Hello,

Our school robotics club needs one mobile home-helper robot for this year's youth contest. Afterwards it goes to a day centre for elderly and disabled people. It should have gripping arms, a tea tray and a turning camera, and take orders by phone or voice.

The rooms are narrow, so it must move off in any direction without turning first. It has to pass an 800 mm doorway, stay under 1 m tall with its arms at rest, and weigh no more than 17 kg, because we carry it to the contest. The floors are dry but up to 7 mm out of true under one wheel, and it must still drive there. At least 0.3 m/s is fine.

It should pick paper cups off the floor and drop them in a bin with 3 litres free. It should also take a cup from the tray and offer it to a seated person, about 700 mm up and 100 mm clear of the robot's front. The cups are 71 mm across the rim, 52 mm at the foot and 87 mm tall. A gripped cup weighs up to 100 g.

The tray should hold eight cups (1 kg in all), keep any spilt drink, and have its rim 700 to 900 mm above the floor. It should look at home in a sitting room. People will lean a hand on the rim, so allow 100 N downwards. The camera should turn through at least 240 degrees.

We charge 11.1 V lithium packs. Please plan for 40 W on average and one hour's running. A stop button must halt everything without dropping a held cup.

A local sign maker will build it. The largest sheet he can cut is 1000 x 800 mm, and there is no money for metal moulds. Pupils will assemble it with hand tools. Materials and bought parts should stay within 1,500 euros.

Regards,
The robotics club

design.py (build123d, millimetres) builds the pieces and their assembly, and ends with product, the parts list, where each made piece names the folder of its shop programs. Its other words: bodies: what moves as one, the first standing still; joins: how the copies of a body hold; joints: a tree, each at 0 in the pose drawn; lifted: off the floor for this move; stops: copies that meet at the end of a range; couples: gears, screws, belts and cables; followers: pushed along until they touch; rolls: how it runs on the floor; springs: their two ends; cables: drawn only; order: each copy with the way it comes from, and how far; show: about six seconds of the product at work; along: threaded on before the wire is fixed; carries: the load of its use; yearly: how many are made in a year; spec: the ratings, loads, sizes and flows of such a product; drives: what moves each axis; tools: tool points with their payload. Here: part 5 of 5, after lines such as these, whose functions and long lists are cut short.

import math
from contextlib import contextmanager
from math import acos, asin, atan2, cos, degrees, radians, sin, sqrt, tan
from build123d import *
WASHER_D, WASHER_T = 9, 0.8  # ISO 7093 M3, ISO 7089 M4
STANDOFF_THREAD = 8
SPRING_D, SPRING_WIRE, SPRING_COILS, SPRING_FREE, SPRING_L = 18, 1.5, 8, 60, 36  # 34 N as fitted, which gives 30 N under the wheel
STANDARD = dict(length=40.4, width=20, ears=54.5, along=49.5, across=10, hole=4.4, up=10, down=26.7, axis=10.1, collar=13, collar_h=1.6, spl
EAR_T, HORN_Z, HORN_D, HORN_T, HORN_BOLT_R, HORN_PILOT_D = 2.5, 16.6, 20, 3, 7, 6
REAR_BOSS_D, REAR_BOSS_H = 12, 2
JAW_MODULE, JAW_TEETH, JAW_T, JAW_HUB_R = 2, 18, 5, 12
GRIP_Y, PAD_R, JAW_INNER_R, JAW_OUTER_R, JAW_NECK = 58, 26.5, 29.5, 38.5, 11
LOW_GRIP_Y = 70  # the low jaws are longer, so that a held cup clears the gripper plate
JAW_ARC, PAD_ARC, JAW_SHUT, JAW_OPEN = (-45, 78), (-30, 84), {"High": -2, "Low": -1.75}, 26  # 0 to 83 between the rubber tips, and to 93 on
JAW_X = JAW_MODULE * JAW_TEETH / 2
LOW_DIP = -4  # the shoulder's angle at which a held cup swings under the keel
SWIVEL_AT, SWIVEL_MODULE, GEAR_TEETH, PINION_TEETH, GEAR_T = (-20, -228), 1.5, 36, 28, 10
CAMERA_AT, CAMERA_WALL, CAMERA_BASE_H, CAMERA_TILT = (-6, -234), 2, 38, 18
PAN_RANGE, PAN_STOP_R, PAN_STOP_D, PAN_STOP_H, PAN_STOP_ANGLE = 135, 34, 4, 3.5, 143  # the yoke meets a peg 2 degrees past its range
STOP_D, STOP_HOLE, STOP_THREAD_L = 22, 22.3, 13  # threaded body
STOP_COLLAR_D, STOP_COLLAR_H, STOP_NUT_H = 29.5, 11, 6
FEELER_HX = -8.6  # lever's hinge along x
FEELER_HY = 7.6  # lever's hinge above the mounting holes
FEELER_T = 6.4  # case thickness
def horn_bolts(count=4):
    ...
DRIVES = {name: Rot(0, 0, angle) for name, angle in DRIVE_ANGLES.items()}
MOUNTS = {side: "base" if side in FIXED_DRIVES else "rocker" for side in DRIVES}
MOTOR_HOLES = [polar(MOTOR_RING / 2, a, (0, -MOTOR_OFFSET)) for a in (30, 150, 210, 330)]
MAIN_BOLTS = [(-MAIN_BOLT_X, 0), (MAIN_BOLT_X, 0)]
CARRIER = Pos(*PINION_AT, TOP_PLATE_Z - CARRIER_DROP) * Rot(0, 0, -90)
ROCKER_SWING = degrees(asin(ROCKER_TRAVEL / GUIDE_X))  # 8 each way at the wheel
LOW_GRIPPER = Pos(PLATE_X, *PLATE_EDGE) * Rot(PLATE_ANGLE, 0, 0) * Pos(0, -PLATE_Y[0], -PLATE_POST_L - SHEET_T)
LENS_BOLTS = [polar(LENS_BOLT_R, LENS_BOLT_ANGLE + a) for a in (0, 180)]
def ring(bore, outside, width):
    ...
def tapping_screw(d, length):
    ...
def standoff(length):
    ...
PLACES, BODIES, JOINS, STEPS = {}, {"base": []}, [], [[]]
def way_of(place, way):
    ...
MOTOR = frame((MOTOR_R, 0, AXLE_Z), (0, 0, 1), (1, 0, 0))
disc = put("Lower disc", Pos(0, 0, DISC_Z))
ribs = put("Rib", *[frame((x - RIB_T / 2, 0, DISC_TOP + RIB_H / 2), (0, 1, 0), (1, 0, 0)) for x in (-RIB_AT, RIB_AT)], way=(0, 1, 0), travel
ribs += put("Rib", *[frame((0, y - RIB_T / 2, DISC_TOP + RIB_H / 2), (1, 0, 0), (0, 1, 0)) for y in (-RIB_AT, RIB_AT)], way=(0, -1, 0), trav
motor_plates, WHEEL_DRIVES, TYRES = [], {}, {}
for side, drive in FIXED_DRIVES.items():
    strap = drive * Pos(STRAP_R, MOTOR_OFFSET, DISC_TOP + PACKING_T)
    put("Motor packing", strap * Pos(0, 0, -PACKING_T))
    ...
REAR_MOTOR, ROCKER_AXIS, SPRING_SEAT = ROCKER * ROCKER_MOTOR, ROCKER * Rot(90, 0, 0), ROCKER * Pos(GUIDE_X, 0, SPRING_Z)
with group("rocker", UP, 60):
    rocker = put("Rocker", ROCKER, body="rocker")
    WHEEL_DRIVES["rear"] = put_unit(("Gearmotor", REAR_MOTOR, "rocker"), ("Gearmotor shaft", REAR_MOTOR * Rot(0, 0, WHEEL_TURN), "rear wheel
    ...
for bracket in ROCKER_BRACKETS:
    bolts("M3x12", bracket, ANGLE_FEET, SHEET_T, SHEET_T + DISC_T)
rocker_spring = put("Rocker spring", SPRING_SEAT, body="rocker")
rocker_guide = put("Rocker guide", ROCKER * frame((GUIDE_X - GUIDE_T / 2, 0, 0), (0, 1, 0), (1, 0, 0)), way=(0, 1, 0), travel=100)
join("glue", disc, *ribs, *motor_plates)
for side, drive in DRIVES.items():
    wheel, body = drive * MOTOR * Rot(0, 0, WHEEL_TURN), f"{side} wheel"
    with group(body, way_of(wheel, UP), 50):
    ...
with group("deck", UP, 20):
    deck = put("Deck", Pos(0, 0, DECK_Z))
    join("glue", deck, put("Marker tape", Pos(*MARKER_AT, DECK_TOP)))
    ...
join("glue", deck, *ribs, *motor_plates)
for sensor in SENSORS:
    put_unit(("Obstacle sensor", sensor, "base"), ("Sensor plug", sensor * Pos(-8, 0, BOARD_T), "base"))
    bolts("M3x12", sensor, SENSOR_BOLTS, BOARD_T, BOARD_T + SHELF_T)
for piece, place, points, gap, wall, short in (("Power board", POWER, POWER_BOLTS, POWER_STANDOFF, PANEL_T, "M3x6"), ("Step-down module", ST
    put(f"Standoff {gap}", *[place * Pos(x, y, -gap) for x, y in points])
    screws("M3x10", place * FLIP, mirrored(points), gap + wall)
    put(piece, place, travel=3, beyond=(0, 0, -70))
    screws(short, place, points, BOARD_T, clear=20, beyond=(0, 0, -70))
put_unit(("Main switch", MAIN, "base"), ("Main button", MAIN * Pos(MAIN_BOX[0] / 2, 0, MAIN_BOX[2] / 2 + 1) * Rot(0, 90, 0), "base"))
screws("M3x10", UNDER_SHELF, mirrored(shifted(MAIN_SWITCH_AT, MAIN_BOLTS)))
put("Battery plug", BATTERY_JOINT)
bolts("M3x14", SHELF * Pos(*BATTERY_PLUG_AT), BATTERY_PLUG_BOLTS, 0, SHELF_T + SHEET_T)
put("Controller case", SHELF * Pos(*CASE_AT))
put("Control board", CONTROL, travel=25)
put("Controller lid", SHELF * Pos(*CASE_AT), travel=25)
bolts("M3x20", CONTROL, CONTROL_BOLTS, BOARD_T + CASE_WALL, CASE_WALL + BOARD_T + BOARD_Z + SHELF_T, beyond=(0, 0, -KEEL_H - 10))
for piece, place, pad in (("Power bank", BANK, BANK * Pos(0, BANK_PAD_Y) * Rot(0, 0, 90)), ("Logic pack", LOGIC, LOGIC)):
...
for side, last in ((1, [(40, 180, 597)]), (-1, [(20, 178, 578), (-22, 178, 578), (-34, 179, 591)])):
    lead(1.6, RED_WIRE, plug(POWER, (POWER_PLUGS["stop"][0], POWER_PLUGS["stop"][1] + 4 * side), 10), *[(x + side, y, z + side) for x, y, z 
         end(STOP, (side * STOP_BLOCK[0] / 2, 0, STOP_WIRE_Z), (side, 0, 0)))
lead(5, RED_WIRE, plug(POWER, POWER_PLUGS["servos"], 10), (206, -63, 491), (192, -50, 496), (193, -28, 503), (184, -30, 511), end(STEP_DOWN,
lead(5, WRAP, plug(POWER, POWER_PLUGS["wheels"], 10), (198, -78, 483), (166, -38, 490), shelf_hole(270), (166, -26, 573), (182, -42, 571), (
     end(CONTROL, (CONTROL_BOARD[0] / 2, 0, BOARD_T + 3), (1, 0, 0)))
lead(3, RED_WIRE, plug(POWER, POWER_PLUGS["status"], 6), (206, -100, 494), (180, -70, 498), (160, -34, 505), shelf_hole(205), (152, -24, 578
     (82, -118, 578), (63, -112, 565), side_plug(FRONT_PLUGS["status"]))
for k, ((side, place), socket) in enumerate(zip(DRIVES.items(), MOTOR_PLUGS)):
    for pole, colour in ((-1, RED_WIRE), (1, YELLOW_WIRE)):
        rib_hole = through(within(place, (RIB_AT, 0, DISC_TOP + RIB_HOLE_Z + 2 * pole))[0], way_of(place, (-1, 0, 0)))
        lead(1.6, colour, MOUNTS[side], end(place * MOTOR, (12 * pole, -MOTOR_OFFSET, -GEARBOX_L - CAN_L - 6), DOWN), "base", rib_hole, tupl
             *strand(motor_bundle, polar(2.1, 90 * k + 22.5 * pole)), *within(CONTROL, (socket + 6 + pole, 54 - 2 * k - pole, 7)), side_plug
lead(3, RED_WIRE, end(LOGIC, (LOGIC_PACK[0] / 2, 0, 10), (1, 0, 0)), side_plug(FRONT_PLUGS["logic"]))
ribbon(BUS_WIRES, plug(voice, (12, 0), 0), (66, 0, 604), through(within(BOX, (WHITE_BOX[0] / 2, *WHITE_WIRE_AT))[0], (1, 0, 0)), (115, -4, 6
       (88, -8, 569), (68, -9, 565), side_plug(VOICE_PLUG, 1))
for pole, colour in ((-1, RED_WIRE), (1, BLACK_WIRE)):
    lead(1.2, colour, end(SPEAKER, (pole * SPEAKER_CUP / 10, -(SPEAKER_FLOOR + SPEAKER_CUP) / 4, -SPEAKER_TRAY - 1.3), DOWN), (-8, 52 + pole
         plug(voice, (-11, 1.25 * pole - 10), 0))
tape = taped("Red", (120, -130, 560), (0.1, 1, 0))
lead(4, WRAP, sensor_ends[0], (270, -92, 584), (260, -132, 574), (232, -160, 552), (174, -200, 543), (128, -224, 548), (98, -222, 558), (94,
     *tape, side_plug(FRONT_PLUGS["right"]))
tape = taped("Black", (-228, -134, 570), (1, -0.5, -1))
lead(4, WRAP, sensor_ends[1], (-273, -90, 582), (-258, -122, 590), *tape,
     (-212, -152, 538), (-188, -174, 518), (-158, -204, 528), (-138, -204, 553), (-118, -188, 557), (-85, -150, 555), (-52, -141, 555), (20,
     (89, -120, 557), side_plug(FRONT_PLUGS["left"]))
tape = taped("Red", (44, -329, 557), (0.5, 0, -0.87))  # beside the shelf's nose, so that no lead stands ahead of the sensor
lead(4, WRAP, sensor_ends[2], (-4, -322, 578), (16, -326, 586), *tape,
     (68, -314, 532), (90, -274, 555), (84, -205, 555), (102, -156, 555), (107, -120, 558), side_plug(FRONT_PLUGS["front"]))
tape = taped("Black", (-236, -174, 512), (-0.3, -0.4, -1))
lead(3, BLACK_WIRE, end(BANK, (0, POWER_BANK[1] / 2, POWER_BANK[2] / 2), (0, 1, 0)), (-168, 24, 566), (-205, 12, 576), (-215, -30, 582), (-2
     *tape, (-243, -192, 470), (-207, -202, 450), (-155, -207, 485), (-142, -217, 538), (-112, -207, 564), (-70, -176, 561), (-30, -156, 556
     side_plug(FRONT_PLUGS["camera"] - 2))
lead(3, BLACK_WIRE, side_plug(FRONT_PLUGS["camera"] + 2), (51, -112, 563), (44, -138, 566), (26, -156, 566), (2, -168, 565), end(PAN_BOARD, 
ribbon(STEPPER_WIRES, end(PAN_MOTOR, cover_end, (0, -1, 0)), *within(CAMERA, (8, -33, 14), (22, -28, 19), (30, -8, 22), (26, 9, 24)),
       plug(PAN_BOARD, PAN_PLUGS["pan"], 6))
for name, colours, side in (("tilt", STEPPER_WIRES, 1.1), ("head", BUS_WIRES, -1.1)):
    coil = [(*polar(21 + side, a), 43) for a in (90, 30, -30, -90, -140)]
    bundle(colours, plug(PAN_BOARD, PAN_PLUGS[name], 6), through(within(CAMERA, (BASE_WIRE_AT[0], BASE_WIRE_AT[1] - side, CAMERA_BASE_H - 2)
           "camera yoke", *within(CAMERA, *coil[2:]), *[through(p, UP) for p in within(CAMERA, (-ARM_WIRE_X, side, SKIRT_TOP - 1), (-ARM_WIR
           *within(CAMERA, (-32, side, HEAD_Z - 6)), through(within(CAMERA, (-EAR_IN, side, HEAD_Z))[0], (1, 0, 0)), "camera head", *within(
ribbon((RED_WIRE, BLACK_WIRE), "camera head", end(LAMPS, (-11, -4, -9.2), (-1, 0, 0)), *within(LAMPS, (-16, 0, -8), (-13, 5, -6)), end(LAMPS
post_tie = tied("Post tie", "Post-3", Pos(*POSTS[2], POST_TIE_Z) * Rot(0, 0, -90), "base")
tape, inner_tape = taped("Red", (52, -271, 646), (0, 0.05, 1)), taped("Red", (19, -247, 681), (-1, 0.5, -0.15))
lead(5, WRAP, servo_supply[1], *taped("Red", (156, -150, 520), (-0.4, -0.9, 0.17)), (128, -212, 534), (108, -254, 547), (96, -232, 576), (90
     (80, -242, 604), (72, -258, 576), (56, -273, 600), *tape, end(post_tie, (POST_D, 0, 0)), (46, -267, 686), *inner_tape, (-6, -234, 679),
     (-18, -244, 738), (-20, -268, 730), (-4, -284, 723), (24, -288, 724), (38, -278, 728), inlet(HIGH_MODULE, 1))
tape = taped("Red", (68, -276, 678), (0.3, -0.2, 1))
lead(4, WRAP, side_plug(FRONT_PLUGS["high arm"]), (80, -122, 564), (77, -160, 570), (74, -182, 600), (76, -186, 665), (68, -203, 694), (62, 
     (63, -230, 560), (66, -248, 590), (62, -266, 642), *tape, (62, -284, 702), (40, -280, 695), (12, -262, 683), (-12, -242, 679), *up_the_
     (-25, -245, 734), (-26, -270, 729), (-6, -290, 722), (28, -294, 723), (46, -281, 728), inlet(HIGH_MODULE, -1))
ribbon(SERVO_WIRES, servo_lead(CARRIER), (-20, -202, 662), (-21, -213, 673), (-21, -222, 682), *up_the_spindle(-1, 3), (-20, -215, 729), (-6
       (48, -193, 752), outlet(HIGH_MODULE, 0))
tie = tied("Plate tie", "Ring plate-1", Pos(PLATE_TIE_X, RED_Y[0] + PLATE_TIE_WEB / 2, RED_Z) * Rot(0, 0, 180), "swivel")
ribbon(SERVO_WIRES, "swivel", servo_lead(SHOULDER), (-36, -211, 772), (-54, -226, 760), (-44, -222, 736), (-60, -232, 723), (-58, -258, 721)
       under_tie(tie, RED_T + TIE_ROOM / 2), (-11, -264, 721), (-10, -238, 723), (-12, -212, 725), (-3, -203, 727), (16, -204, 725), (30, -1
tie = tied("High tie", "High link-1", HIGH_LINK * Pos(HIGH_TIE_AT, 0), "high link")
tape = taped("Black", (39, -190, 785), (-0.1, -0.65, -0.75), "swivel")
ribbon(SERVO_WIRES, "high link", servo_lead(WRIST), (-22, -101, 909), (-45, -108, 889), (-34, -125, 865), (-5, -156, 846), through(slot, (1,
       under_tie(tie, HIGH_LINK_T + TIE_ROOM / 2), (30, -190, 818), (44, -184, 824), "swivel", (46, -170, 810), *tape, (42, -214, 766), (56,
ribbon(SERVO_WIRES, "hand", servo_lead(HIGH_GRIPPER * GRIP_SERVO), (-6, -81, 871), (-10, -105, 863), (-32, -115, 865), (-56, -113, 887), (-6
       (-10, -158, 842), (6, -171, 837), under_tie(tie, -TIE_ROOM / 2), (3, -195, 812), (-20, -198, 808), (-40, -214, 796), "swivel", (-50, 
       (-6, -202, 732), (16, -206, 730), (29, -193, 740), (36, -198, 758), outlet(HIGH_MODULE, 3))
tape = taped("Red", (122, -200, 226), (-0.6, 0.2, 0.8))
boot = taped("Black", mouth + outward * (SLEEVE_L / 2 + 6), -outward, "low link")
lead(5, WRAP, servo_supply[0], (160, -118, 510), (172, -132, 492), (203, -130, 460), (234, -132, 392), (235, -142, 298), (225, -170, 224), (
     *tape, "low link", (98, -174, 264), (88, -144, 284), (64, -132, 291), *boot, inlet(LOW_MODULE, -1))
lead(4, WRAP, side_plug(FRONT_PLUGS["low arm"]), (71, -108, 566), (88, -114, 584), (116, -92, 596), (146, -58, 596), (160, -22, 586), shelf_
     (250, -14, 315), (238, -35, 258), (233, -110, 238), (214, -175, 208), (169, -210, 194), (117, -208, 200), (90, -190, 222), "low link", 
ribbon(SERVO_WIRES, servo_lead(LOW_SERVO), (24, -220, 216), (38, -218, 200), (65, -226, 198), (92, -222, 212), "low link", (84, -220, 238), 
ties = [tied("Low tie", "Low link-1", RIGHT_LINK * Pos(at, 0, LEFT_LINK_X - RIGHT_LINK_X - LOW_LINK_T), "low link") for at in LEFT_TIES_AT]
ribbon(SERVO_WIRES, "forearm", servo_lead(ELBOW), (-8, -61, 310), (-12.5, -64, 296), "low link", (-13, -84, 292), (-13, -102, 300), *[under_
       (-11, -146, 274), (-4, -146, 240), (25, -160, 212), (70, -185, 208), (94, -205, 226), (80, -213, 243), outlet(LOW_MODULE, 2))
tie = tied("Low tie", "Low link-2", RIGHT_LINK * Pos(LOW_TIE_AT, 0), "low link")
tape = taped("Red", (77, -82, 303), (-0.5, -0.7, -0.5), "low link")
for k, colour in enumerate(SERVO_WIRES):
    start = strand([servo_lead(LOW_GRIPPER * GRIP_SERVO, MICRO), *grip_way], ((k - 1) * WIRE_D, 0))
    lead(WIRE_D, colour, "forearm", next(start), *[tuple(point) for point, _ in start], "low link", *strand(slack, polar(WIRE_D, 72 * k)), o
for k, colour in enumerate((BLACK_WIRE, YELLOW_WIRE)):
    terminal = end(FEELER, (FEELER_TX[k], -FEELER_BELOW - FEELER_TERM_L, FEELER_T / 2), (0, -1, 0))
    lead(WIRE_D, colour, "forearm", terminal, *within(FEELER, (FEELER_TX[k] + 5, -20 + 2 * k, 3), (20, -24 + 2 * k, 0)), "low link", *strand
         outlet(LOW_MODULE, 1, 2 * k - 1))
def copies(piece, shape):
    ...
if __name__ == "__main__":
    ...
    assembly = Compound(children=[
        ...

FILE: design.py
        *copies("Standoff 10", standoff(10)),  # Standoff 10
        *copies("Standoff 25", standoff(25)),  # Standoff 25
        *copies("Tapping screw 2.2x6.5", tapping_screw(2.2, 6.5)),  # Tapping screw 2.2x6.5
        *copies("Tapping screw 2.2x9.5", tapping_screw(2.2, 9.5)),  # Tapping screw 2.2x9.5
        *copies("Tapping screw 2.9x13", tapping_screw(2.9, 13)),  # Tapping screw 2.9x13
        *copies("Tapping screw 2.9x19", tapping_screw(2.9, 19)),  # Tapping screw 2.9x19
        *copies("Tapping screw 2.9x25", tapping_screw(2.9, 25)),  # Tapping screw 2.9x25
        *copies("Tapping screw 2.9x9.5", tapping_screw(2.9, 9.5)),  # Tapping screw 2.9x9.5
        *copies("Washer M4", ring(4.3, WASHER_D, WASHER_T)),  # Washer M4
    ])


def made(material, finish, folder, **more):
    return {"folder": folder, "material": material, "finish": finish, **more}


def bought(name, material, finish, grams, threads=(), **more):
    """threads: (size, pitch, from, to) of each tapped hole."""
    tapped = [{"male": False, "d": d, "pitch": pitch, "from": list(a), "to": list(b)} for d, pitch, a, b in threads]
    return {"bought": name, "material": material, "finish": finish, "grams": grams, **({"threads": tapped} if tapped else {}), **more}


def servo_pieces(kind, name, finish, grams, rear_pivot=False):
    back = -STANDARD["down"] - REAR_BOSS_H
    horn = [(3, 0.5, (x, y, HORN_Z), (x, y, HORN_Z - HORN_T)) for x, y in horn_bolts()]
    return {f"{kind} case": bought(name, "PA6-GF30", finish, grams, [(3, 0.5, (0, 0, back), (0, 0, back + 6))] * rear_pivot),
            f"{kind} output": bought(name, "aluminium", "aluminium", 4, horn)}


def family(material, finish, *names):
    return {name: made(material, finish, name.lower().replace(" ", "_")) for name in names}


STANDARDS = {"Screw": "ISO7045", "Cap screw": "ISO4762", "Countersunk screw": "ISO10642", "Set screw": "ISO4026", "Tapping screw": "TAPPING", "Nut": "ISO4032",
             "Lock nut": "ISO10511", "Washer": "ISO7089"}
GEARMOTOR = "gear motor 37 mm, long can, 12 V, 60 rpm, 0.5 N m"
STEPPER = "small geared stepper 5 V, 1:64, can 28 mm, shaft 5 mm"
SENSOR, FEELER_SWITCH = "infrared obstacle sensor module 5 V 20 mA", "subminiature microswitch with lever, 20 x 10, 5 A, solder"
STOP_SWITCH = "emergency stop button 22 mm, 40 mm head, twist release, 1 NC, for panels to 6"
MAIN_SWITCH = "latching push switch in a box, on-off, SPST, 20 A 24 V"
BATTERY_PACK, STORAGE_BOX = "lithium-ion battery pack 11.1 V 5.2 Ah 25 A with protection board and thermistor", "storage box 4.5 l with latches"
LOUDSPEAKER = "small loudspeaker 57 x 17, 4 ohm, 1 W"
RED, RED_ACRYLIC, ORANGE, DARK_WOOD = "#b3262c anodised", "#b3262c plastic", "#e08a12 anodised", "#35222a paint"
PIECES = {
    **family("acrylic", "clear", "Lower disc", "Deck", "Rib", "Motor plate", "Motor packing", "Rocker guide", "Shelf", "Keel", "Cross rib", "Upright", "Right upright", "Rear upright", "Upright strip",
             "Ledge", "Rear ledge", "Top plate", "Servo carrier", "High link", "Hand cheek", "Low foot", "Low stand", "Low link", "Low palm", "Low driven jaw",
             "Low idler jaw"),
    **family("acrylic", "#e8e6ec plastic", "Box floor", "Box side", "Box front", "Box lid"),
    **family("acrylic", RED_ACRYLIC, "High driven jaw", "High idler jaw"),
    **family("rubber", "#8c8c8c rubber", "Jaw pad"),
    **family("foam", "white foam", "Tray pad"),
    **family("PP", "black plastic", "Drip pan"),
    **family("aluminium 5052-H32", "aluminium", "Motor strap"),
    **family("aluminium 5052-H32", RED, "Ring plate", "Shoulder plate", "High palm"),
    **family("aluminium 5052-H32", ORANGE, "Forearm", "Gripper plate"),
    **family("aluminium 5052-H32", "black anodised", "Angle bracket"),
    **family("aluminium 6061-T6", "aluminium", "Wheel hub", "Swivel housing", "Swivel spindle"),
    **family("brass C360", "brass", "Post", "Link spacer", "Jaw post", "Idler pin", "Rocker pin"),
    **family("spring steel", "steel", "Rocker spring"),
    **family("PA12", "#6f787d plastic", "Wheel core", "Wheel cover", "Rocker"),
    **family("PA12", "white plastic", "Module floor", "Module hood"),
    **family("PA12", "black plastic", "Swivel gear", "Swivel pinion", "Controller case", "Controller lid", "Camera bottom", "Battery box", "Battery lid"),
    **family("PA12", "gloss black paint", "Camera base", "Camera yoke", "Camera arm", "Head front", "Head back"),
    **family("PA12", "#d4d6dc paint", "Lamp face"),
    **family("mahogany", DARK_WOOD, "Long rail", "Short rail"),
    **family("plywood", DARK_WOOD, "Tray floor", "Tray lattice"),
    **family("FR4", "black plastic", "Control board", "Lamp board"),
    **family("FR4", "green plastic", "Servo board", "Pan board"),
    **family("FR4", "#9a5f30 plastic", "Power board"),
    "Gearmotor": bought(GEARMOTOR, "steel", "zinc steel", 255, [(3, 0.5, (*p, 0), (*p, -5)) for p in MOTOR_HOLES]),
    "Gearmotor shaft": bought(GEARMOTOR, "steel", "steel", 7),
    "Roller": bought("omni wheel roller 17 x 19, rubber 80 A on a brass tube, with a 3 mm steel axle", "rubber", "#38363a rubber", 5),
    **servo_pieces("Low shoulder servo", "hobby servo standard 60 g with rear pivot and round horn, 6 V, 180 deg, 2.5 N m", "black plastic", 60, True),
    **servo_pieces("Elbow servo", "hobby servo standard 55 g with rear pivot and round horn, 6 V, 180 deg, 1.1 N m", "black plastic", 55, True),
    **servo_pieces("High shoulder servo", "hobby servo standard 60 g with round horn, 6 V, 180 deg, 2.5 N m", "black plastic", 59),
    **servo_pieces("Hand servo", "hobby servo standard 55 g with round horn, 6 V, 180 deg, 1.1 N m", "#a9adaa plastic", 54),
    **servo_pieces("Swivel servo", "hobby servo standard 55 g with round horn, 6 V, 270 deg, 1.1 N m", "#a9adaa plastic", 54),
    **servo_pieces("Micro servo", "hobby servo micro 23 g, coreless, steel gears, 5.9 mm 25-tooth spline with round horn, 6 V, 0.45 N m", "black plastic", 22),
    "Stepper": bought(STEPPER, "zinc steel", "zinc steel", 38),
    "Stepper cover": bought(STEPPER, "abs", "blue plastic", 1),
    "Stepper shaft": bought(STEPPER, "steel", "steel", 2),
    "Neck bearing outer": {"bought": "BEARING 6802"},
    "Neck bearing inner": {"bought": "BEARING 6802"},
    "Swivel bearing outer": {"bought": "BEARING 6805"},
    "Swivel bearing inner": {"bought": "BEARING 6805"},
    "Spindle liner": bought("plain nylon bush 10 x 12 x 10", "PA6", "black plastic", 0.4),
    "Lens module": bought("Wi-Fi camera module with M12 lens and I2C port, 5 V 0.3 A", "ABS", "#15151c plastic", 9, [(2, 0.4, (*p, 0), (*p, -5)) for p in LENS_BOLTS]),
    "Obstacle sensor": bought(SENSOR, "FR4", "black plastic", 9),
    "Sensor plug": bought(SENSOR, "PA6", "white plastic", 0.5),
    "Feeler case": bought(FEELER_SWITCH, "pbt", "black plastic", 1.3),
    "Feeler lever": bought(FEELER_SWITCH, "stainless steel 301", "stainless steel", 0.15),
    "Feeler terminals": bought(FEELER_SWITCH, "brass", "silver-plated", 0.28),
    "Stop switch": {**bought(STOP_SWITCH, "PA6", "black plastic", 14), "threads": [{"male": True, "d": STOP_D, "pitch": 1.5, "from": [0, 0, -STOP_THREAD_L], "to": [0, 0, 0]}]},
    "Stop button": bought(STOP_SWITCH, "PA6", "#c0283a plastic", 14),
    "Stop nut": bought(STOP_SWITCH, "PA6", "grey plastic", 4, [(STOP_D, 1.5, (0, 0, 0), (0, 0, STOP_NUT_H))]),
    "Stop contacts": bought(STOP_SWITCH, "PA6", "grey plastic", 17),
    "Main switch": bought(MAIN_SWITCH, "ABS", "black plastic", 22, [(3, 0.5, (*p, 0), (*p, 6)) for p in MAIN_BOLTS]),
    "Main button": bought(MAIN_SWITCH, "ABS", "#c0283a plastic", 2),
    "Step-down module": bought("step-down converter module 8 to 16 V in, 6 V 20 A out", "FR4", "#23407c plastic", 42),
    "Voice module": bought("speech recognition board with 1 W amplifier, 7 to 15 V 0.2 A", "FR4", "blue plastic", 10),
    "Speaker basket": bought(LOUDSPEAKER, "zinc steel", "zinc steel", 48.9),
    "Speaker cone": bought(LOUDSPEAKER, "paper or polyester film", "black", 0.65, flexible=True),
    "Speaker gasket": bought(LOUDSPEAKER, "grey board", "grey", 0.5),
    "Speaker terminals": bought(LOUDSPEAKER, "epoxy board with solder pads", "green", 0.13),
    "Grommet": bought("open grommet for a 25 hole in a 5 wall, bore 20", "rubber", "black rubber", 2),
    "Bumper": {"bought": "FOOT 10x3"},
    "Tray foot": bought("screw-on rubber foot 18 x 5", "rubber", "black rubber", 1.5),
    "Tall tray foot": bought("screw-on rubber foot 18 x 10", "rubber", "black rubber", 3),
    "Hook pad": bought("self-adhesive hook-and-loop pad 50 x 25", "PA6", "white plastic", 1),
    **{f"{place} tie": bought("cable tie 2.5 x 100, nylon, 80 N", "pa66", "natural white nylon", 0.3, flexible=True) for place in ("High", "Low", "Plate", "Post")},
    "Battery plug": bought("keyed plug pair XT60 in a screw-on holder, 30 A", "PA6", "#c8b818 plastic", 9),
    "Red sleeve": bought("insulating tape, red", "PVC", "#c02a3c plastic", 1),
    "Black sleeve": bought("insulating tape, black", "PVC", "black plastic", 1),
    "Battery": bought(BATTERY_PACK, "ABS", "#3a3c50 plastic", 400),
    "Battery guard": bought(BATTERY_PACK, "ABS", "#c8b818 plastic", 15),
    "Power bank": bought("USB power bank 5 V 2 A 10 Ah with protection board and thermistor", "aluminium", "#dcdcda paint", 270),
    "Logic pack": bought("lithium-ion pack 7.4 V 2.2 Ah with protection board and thermistor", "PVC", "#5b3a9c plastic", 96),
    "Bin": bought(STORAGE_BOX, "PP", "frosted #c3cbe6 plastic", 195),
    "Bin latch": bought(STORAGE_BOX, "PP", "#6f86d8 plastic", 4),
    "Paper cup": bought("paper cup 200 ml", "card", "#ecebe2 paint", 5, prop=True),
    "Marker tape": bought("PVC tape 18 wide", "PVC", "#b01c28 plastic", 0.3),
    "Dowel": bought("wood dowel 6 x 30, beech, fluted", "beech", "beech", 0.56),
    "Large washer": bought("large or penny washer ISO7093 M3, 9 x 0.8, zinc steel", "steel", "zinc steel", 0.35),
    **{f"Standoff {n}": bought(f"brass pillar {n} long, hexagon 5.5, tapped M3 at both ends", "brass", "brass", round(0.195 * n, 1),
                               [(3, 0.5, (0, 0, z), (0, 0, abs(z - min(STANDOFF_THREAD, n / 2)))) for z in (0, n)]) for n in (10, 25)},
    **{name: {"bought": f"{STANDARDS[name.rpartition(' ')[0]]} {name.rpartition(' ')[2]}"} for name in PLACES if name.rpartition(" ")[0] in STANDARDS},
}


def hinge(name, on, moves, place, travel=None, sense=1):
    """A hinge about the z axis of that place."""
    return {"name": name, "type": "hinge", "on": on, "moves": moves, "at": list(place.position), "axis": way_of(place, (0, 0, sense)), **({"range": list(travel)} if travel else {})}


def drive(joint, by, rated, peak, speed):
    return {"joint": joint, "by": by, "rated": rated, "peak": peak, "speed": speed}


def grip_point(palm, reach):
    return list((palm * Pos(0, reach, HORN_Z + JAW_T / 2)).position)


SWIVEL_RATIO = GEAR_TEETH / PINION_TEETH
product = {
    "name": "Steins 2.0 home helper robot",
    "yearly": 1,  # a pupil's entry for a contest
    "pieces": PIECES,
    "bodies": BODIES,
    "joins": JOINS,
    "joints": [
        {**hinge("rocker", "base", "rocker", ROCKER_AXIS, (-ROCKER_SWING, ROCKER_SWING)), "lifted": True},  # the wheel drops as a sill under the others lifts the base
        *[hinge(f"{side} wheel", MOUNTS[side], f"{side} wheel", place * MOTOR) for side, place in DRIVES.items()],
        hinge("low shoulder", "base", "low link", STAND, (LOW_DIP, 180 + LOW_DIP)),
        hinge("low elbow", "low link", "forearm", ELBOW, (-70, 110)),
        hinge("low grip", "forearm", "low driven jaw", LOW_GRIPPER * Pos(JAW_X, 0, HORN_Z), (JAW_SHUT["Low"], JAW_OPEN), -1),
        hinge("low idler jaw", "forearm", "low idler jaw", LOW_GRIPPER * Pos(-JAW_X, 0, HORN_Z), None, -1),
        hinge("feeler lever", "forearm", "feeler lever", FEELER * Pos(FEELER_HX, FEELER_HY, FEELER_T / 2), (0, 10.5), -1),
        hinge("swivel", "base", "swivel", SWIVEL, (-30, 180), -1),
        hinge("swivel pinion", "base", "swivel pinion", CARRIER, None, -1),
        hinge("high shoulder", "swivel", "high link", SHOULDER, (-80, 100)),
        hinge("high wrist", "high link", "hand", CHEEK, (-40, 140)),
        hinge("high grip", "hand", "high driven jaw", HIGH_GRIPPER * Pos(JAW_X, 0, HORN_Z), (JAW_SHUT["High"], JAW_OPEN), -1),
        hinge("high idler jaw", "hand", "high idler jaw", HIGH_GRIPPER * Pos(-JAW_X, 0, HORN_Z), None, -1),
        hinge("camera pan", "base", "camera yoke", PAN_MOTOR, (-PAN_RANGE, PAN_RANGE)),
        hinge("camera tilt", "camera yoke", "camera head", TILT_MOTOR, (-30 - CAMERA_TILT, 90 - CAMERA_TILT), -1),  # it counts its steps from the snout's touch on the skirt
    ],
    "stops": [{"joint": "rocker", "at": sense * ROCKER_SWING, "between": [rocker, other]} for sense, other in ((-1, disc), (1, rocker_guide))],
    "springs": [{"copy": rocker_spring, "from": ["rocker", list(SPRING_SEAT.position)], "to": ["base", list((SPRING_SEAT * Pos(0, 0, SPRING_L)).position)]}],
    "couples": [
        *[{"follows": f"{arm.lower()} idler jaw", "drive": f"{arm.lower()} grip", "ratio": -1, "between": [f"{arm} idler jaw-1", f"{arm} driven jaw-1"]} for arm in ("Low", "High")],
        {"follows": "swivel pinion", "drive": "swivel", "ratio": -SWIVEL_RATIO, "between": ["Swivel pinion-1", "Swivel gear-1"]},
    ],
    "followers": [{"joint": "feeler lever", "between": ["Feeler lever-1", STRIKER], "toward": -1}],
    # A servo is rated at half of its stall torque. Its speed is the unloaded one; the arm modules ramp the pulses to run slower.
    "drives": [
        *[drive(f"{side} wheel", by, 0.5, 1.7, 360) for side, by in WHEEL_DRIVES.items()],  # the bridge and its shunt leave 2.2 A of the motor's 2.3
        drive("low shoulder", LOW_SHOULDER_DRIVE, 1.25, 2.5, 375),
        drive("low elbow", ELBOW_DRIVE, 0.55, 1.1, 350),
        drive("low grip", LOW_GRIP_DRIVE, 0.22, 0.45, 600),
        drive("swivel", SWIVEL_DRIVE, 0.65, 1.3, 270),
        drive("high shoulder", HIGH_SHOULDER_DRIVE, 1.25, 2.5, 375),
        drive("high wrist", WRIST_DRIVE, 0.55, 1.1, 350),
        drive("high grip", HIGH_GRIP_DRIVE, 0.55, 1.1, 350),
        drive("camera pan", PAN_DRIVE, 0.03, 0.034, 30),
        drive("camera tilt", TILT_DRIVE, 0.03, 0.034, 30),
    ],
    "tools": [{"on": "Low palm-1", "at": grip_point(LOW_GRIPPER, LOW_GRIP_Y), "payload_kg": 0.1}, {"on": "High palm-1", "at": grip_point(HIGH_GRIPPER, GRIP_Y), "payload_kg": 0.1}],
    "rolls": {"along": [0, -1, 0], "wheels": [[f"{side} wheel", *TYRES[side]] for side in ("left", "right")]},
    "carries": [{"on": ["Tray lattice-1"], "newtons": 10}, {"on": ["Bin-1"], "newtons": 10}, {"on": ["Top plate-1"], "newtons": 20}],

    "cables": CABLES,
    "order": STEPS[0],
    "show": [
        {"move": {"roll": 250, "camera tilt": -18, "low elbow": 110, "high shoulder": 25}, "seconds": 1},
        {"move": {"front wheel": 90, "rear wheel": -90, "low shoulder": 120, "low grip": JAW_OPEN, "swivel": -20, "high grip": JAW_OPEN, "camera tilt": -36}, "seconds": 1},
        {"move": {"low shoulder": 161, "low elbow": 45, "high shoulder": 1, "high wrist": 8}, "seconds": 0.8},
        {"move": {"low grip": 0, "high grip": 0}, "seconds": 0.4},
        {"move": {"low shoulder": 120, "low elbow": 110, "high shoulder": 35, "high wrist": -26, "camera tilt": -22, "camera pan": -14}, "seconds": 0.8},
        {"move": {"low shoulder": LOW_DIP, "swivel": 180, "camera tilt": 2, "camera pan": -38}, "seconds": 1.3},
        {"move": {"low elbow": 10, "high shoulder": -35, "high wrist": 44, "camera pan": -22}, "seconds": 0.7},
        {"move": {"low shoulder": 0, "low elbow": -25, "high shoulder": -45, "high wrist": 54}, "seconds": 0.3},
        {"move": {"low grip": JAW_OPEN, "high grip": JAW_OPEN}, "seconds": 0.4},
    ],
    "spec": {"grams": 13400, "size": [700, 700, 912], "volts": 11.1, "watts": 40, "run_hours": 1,
             "loads": [{"on": "Long rail-1", "newtons": 100}]},  # a hand that leans on the tray
}
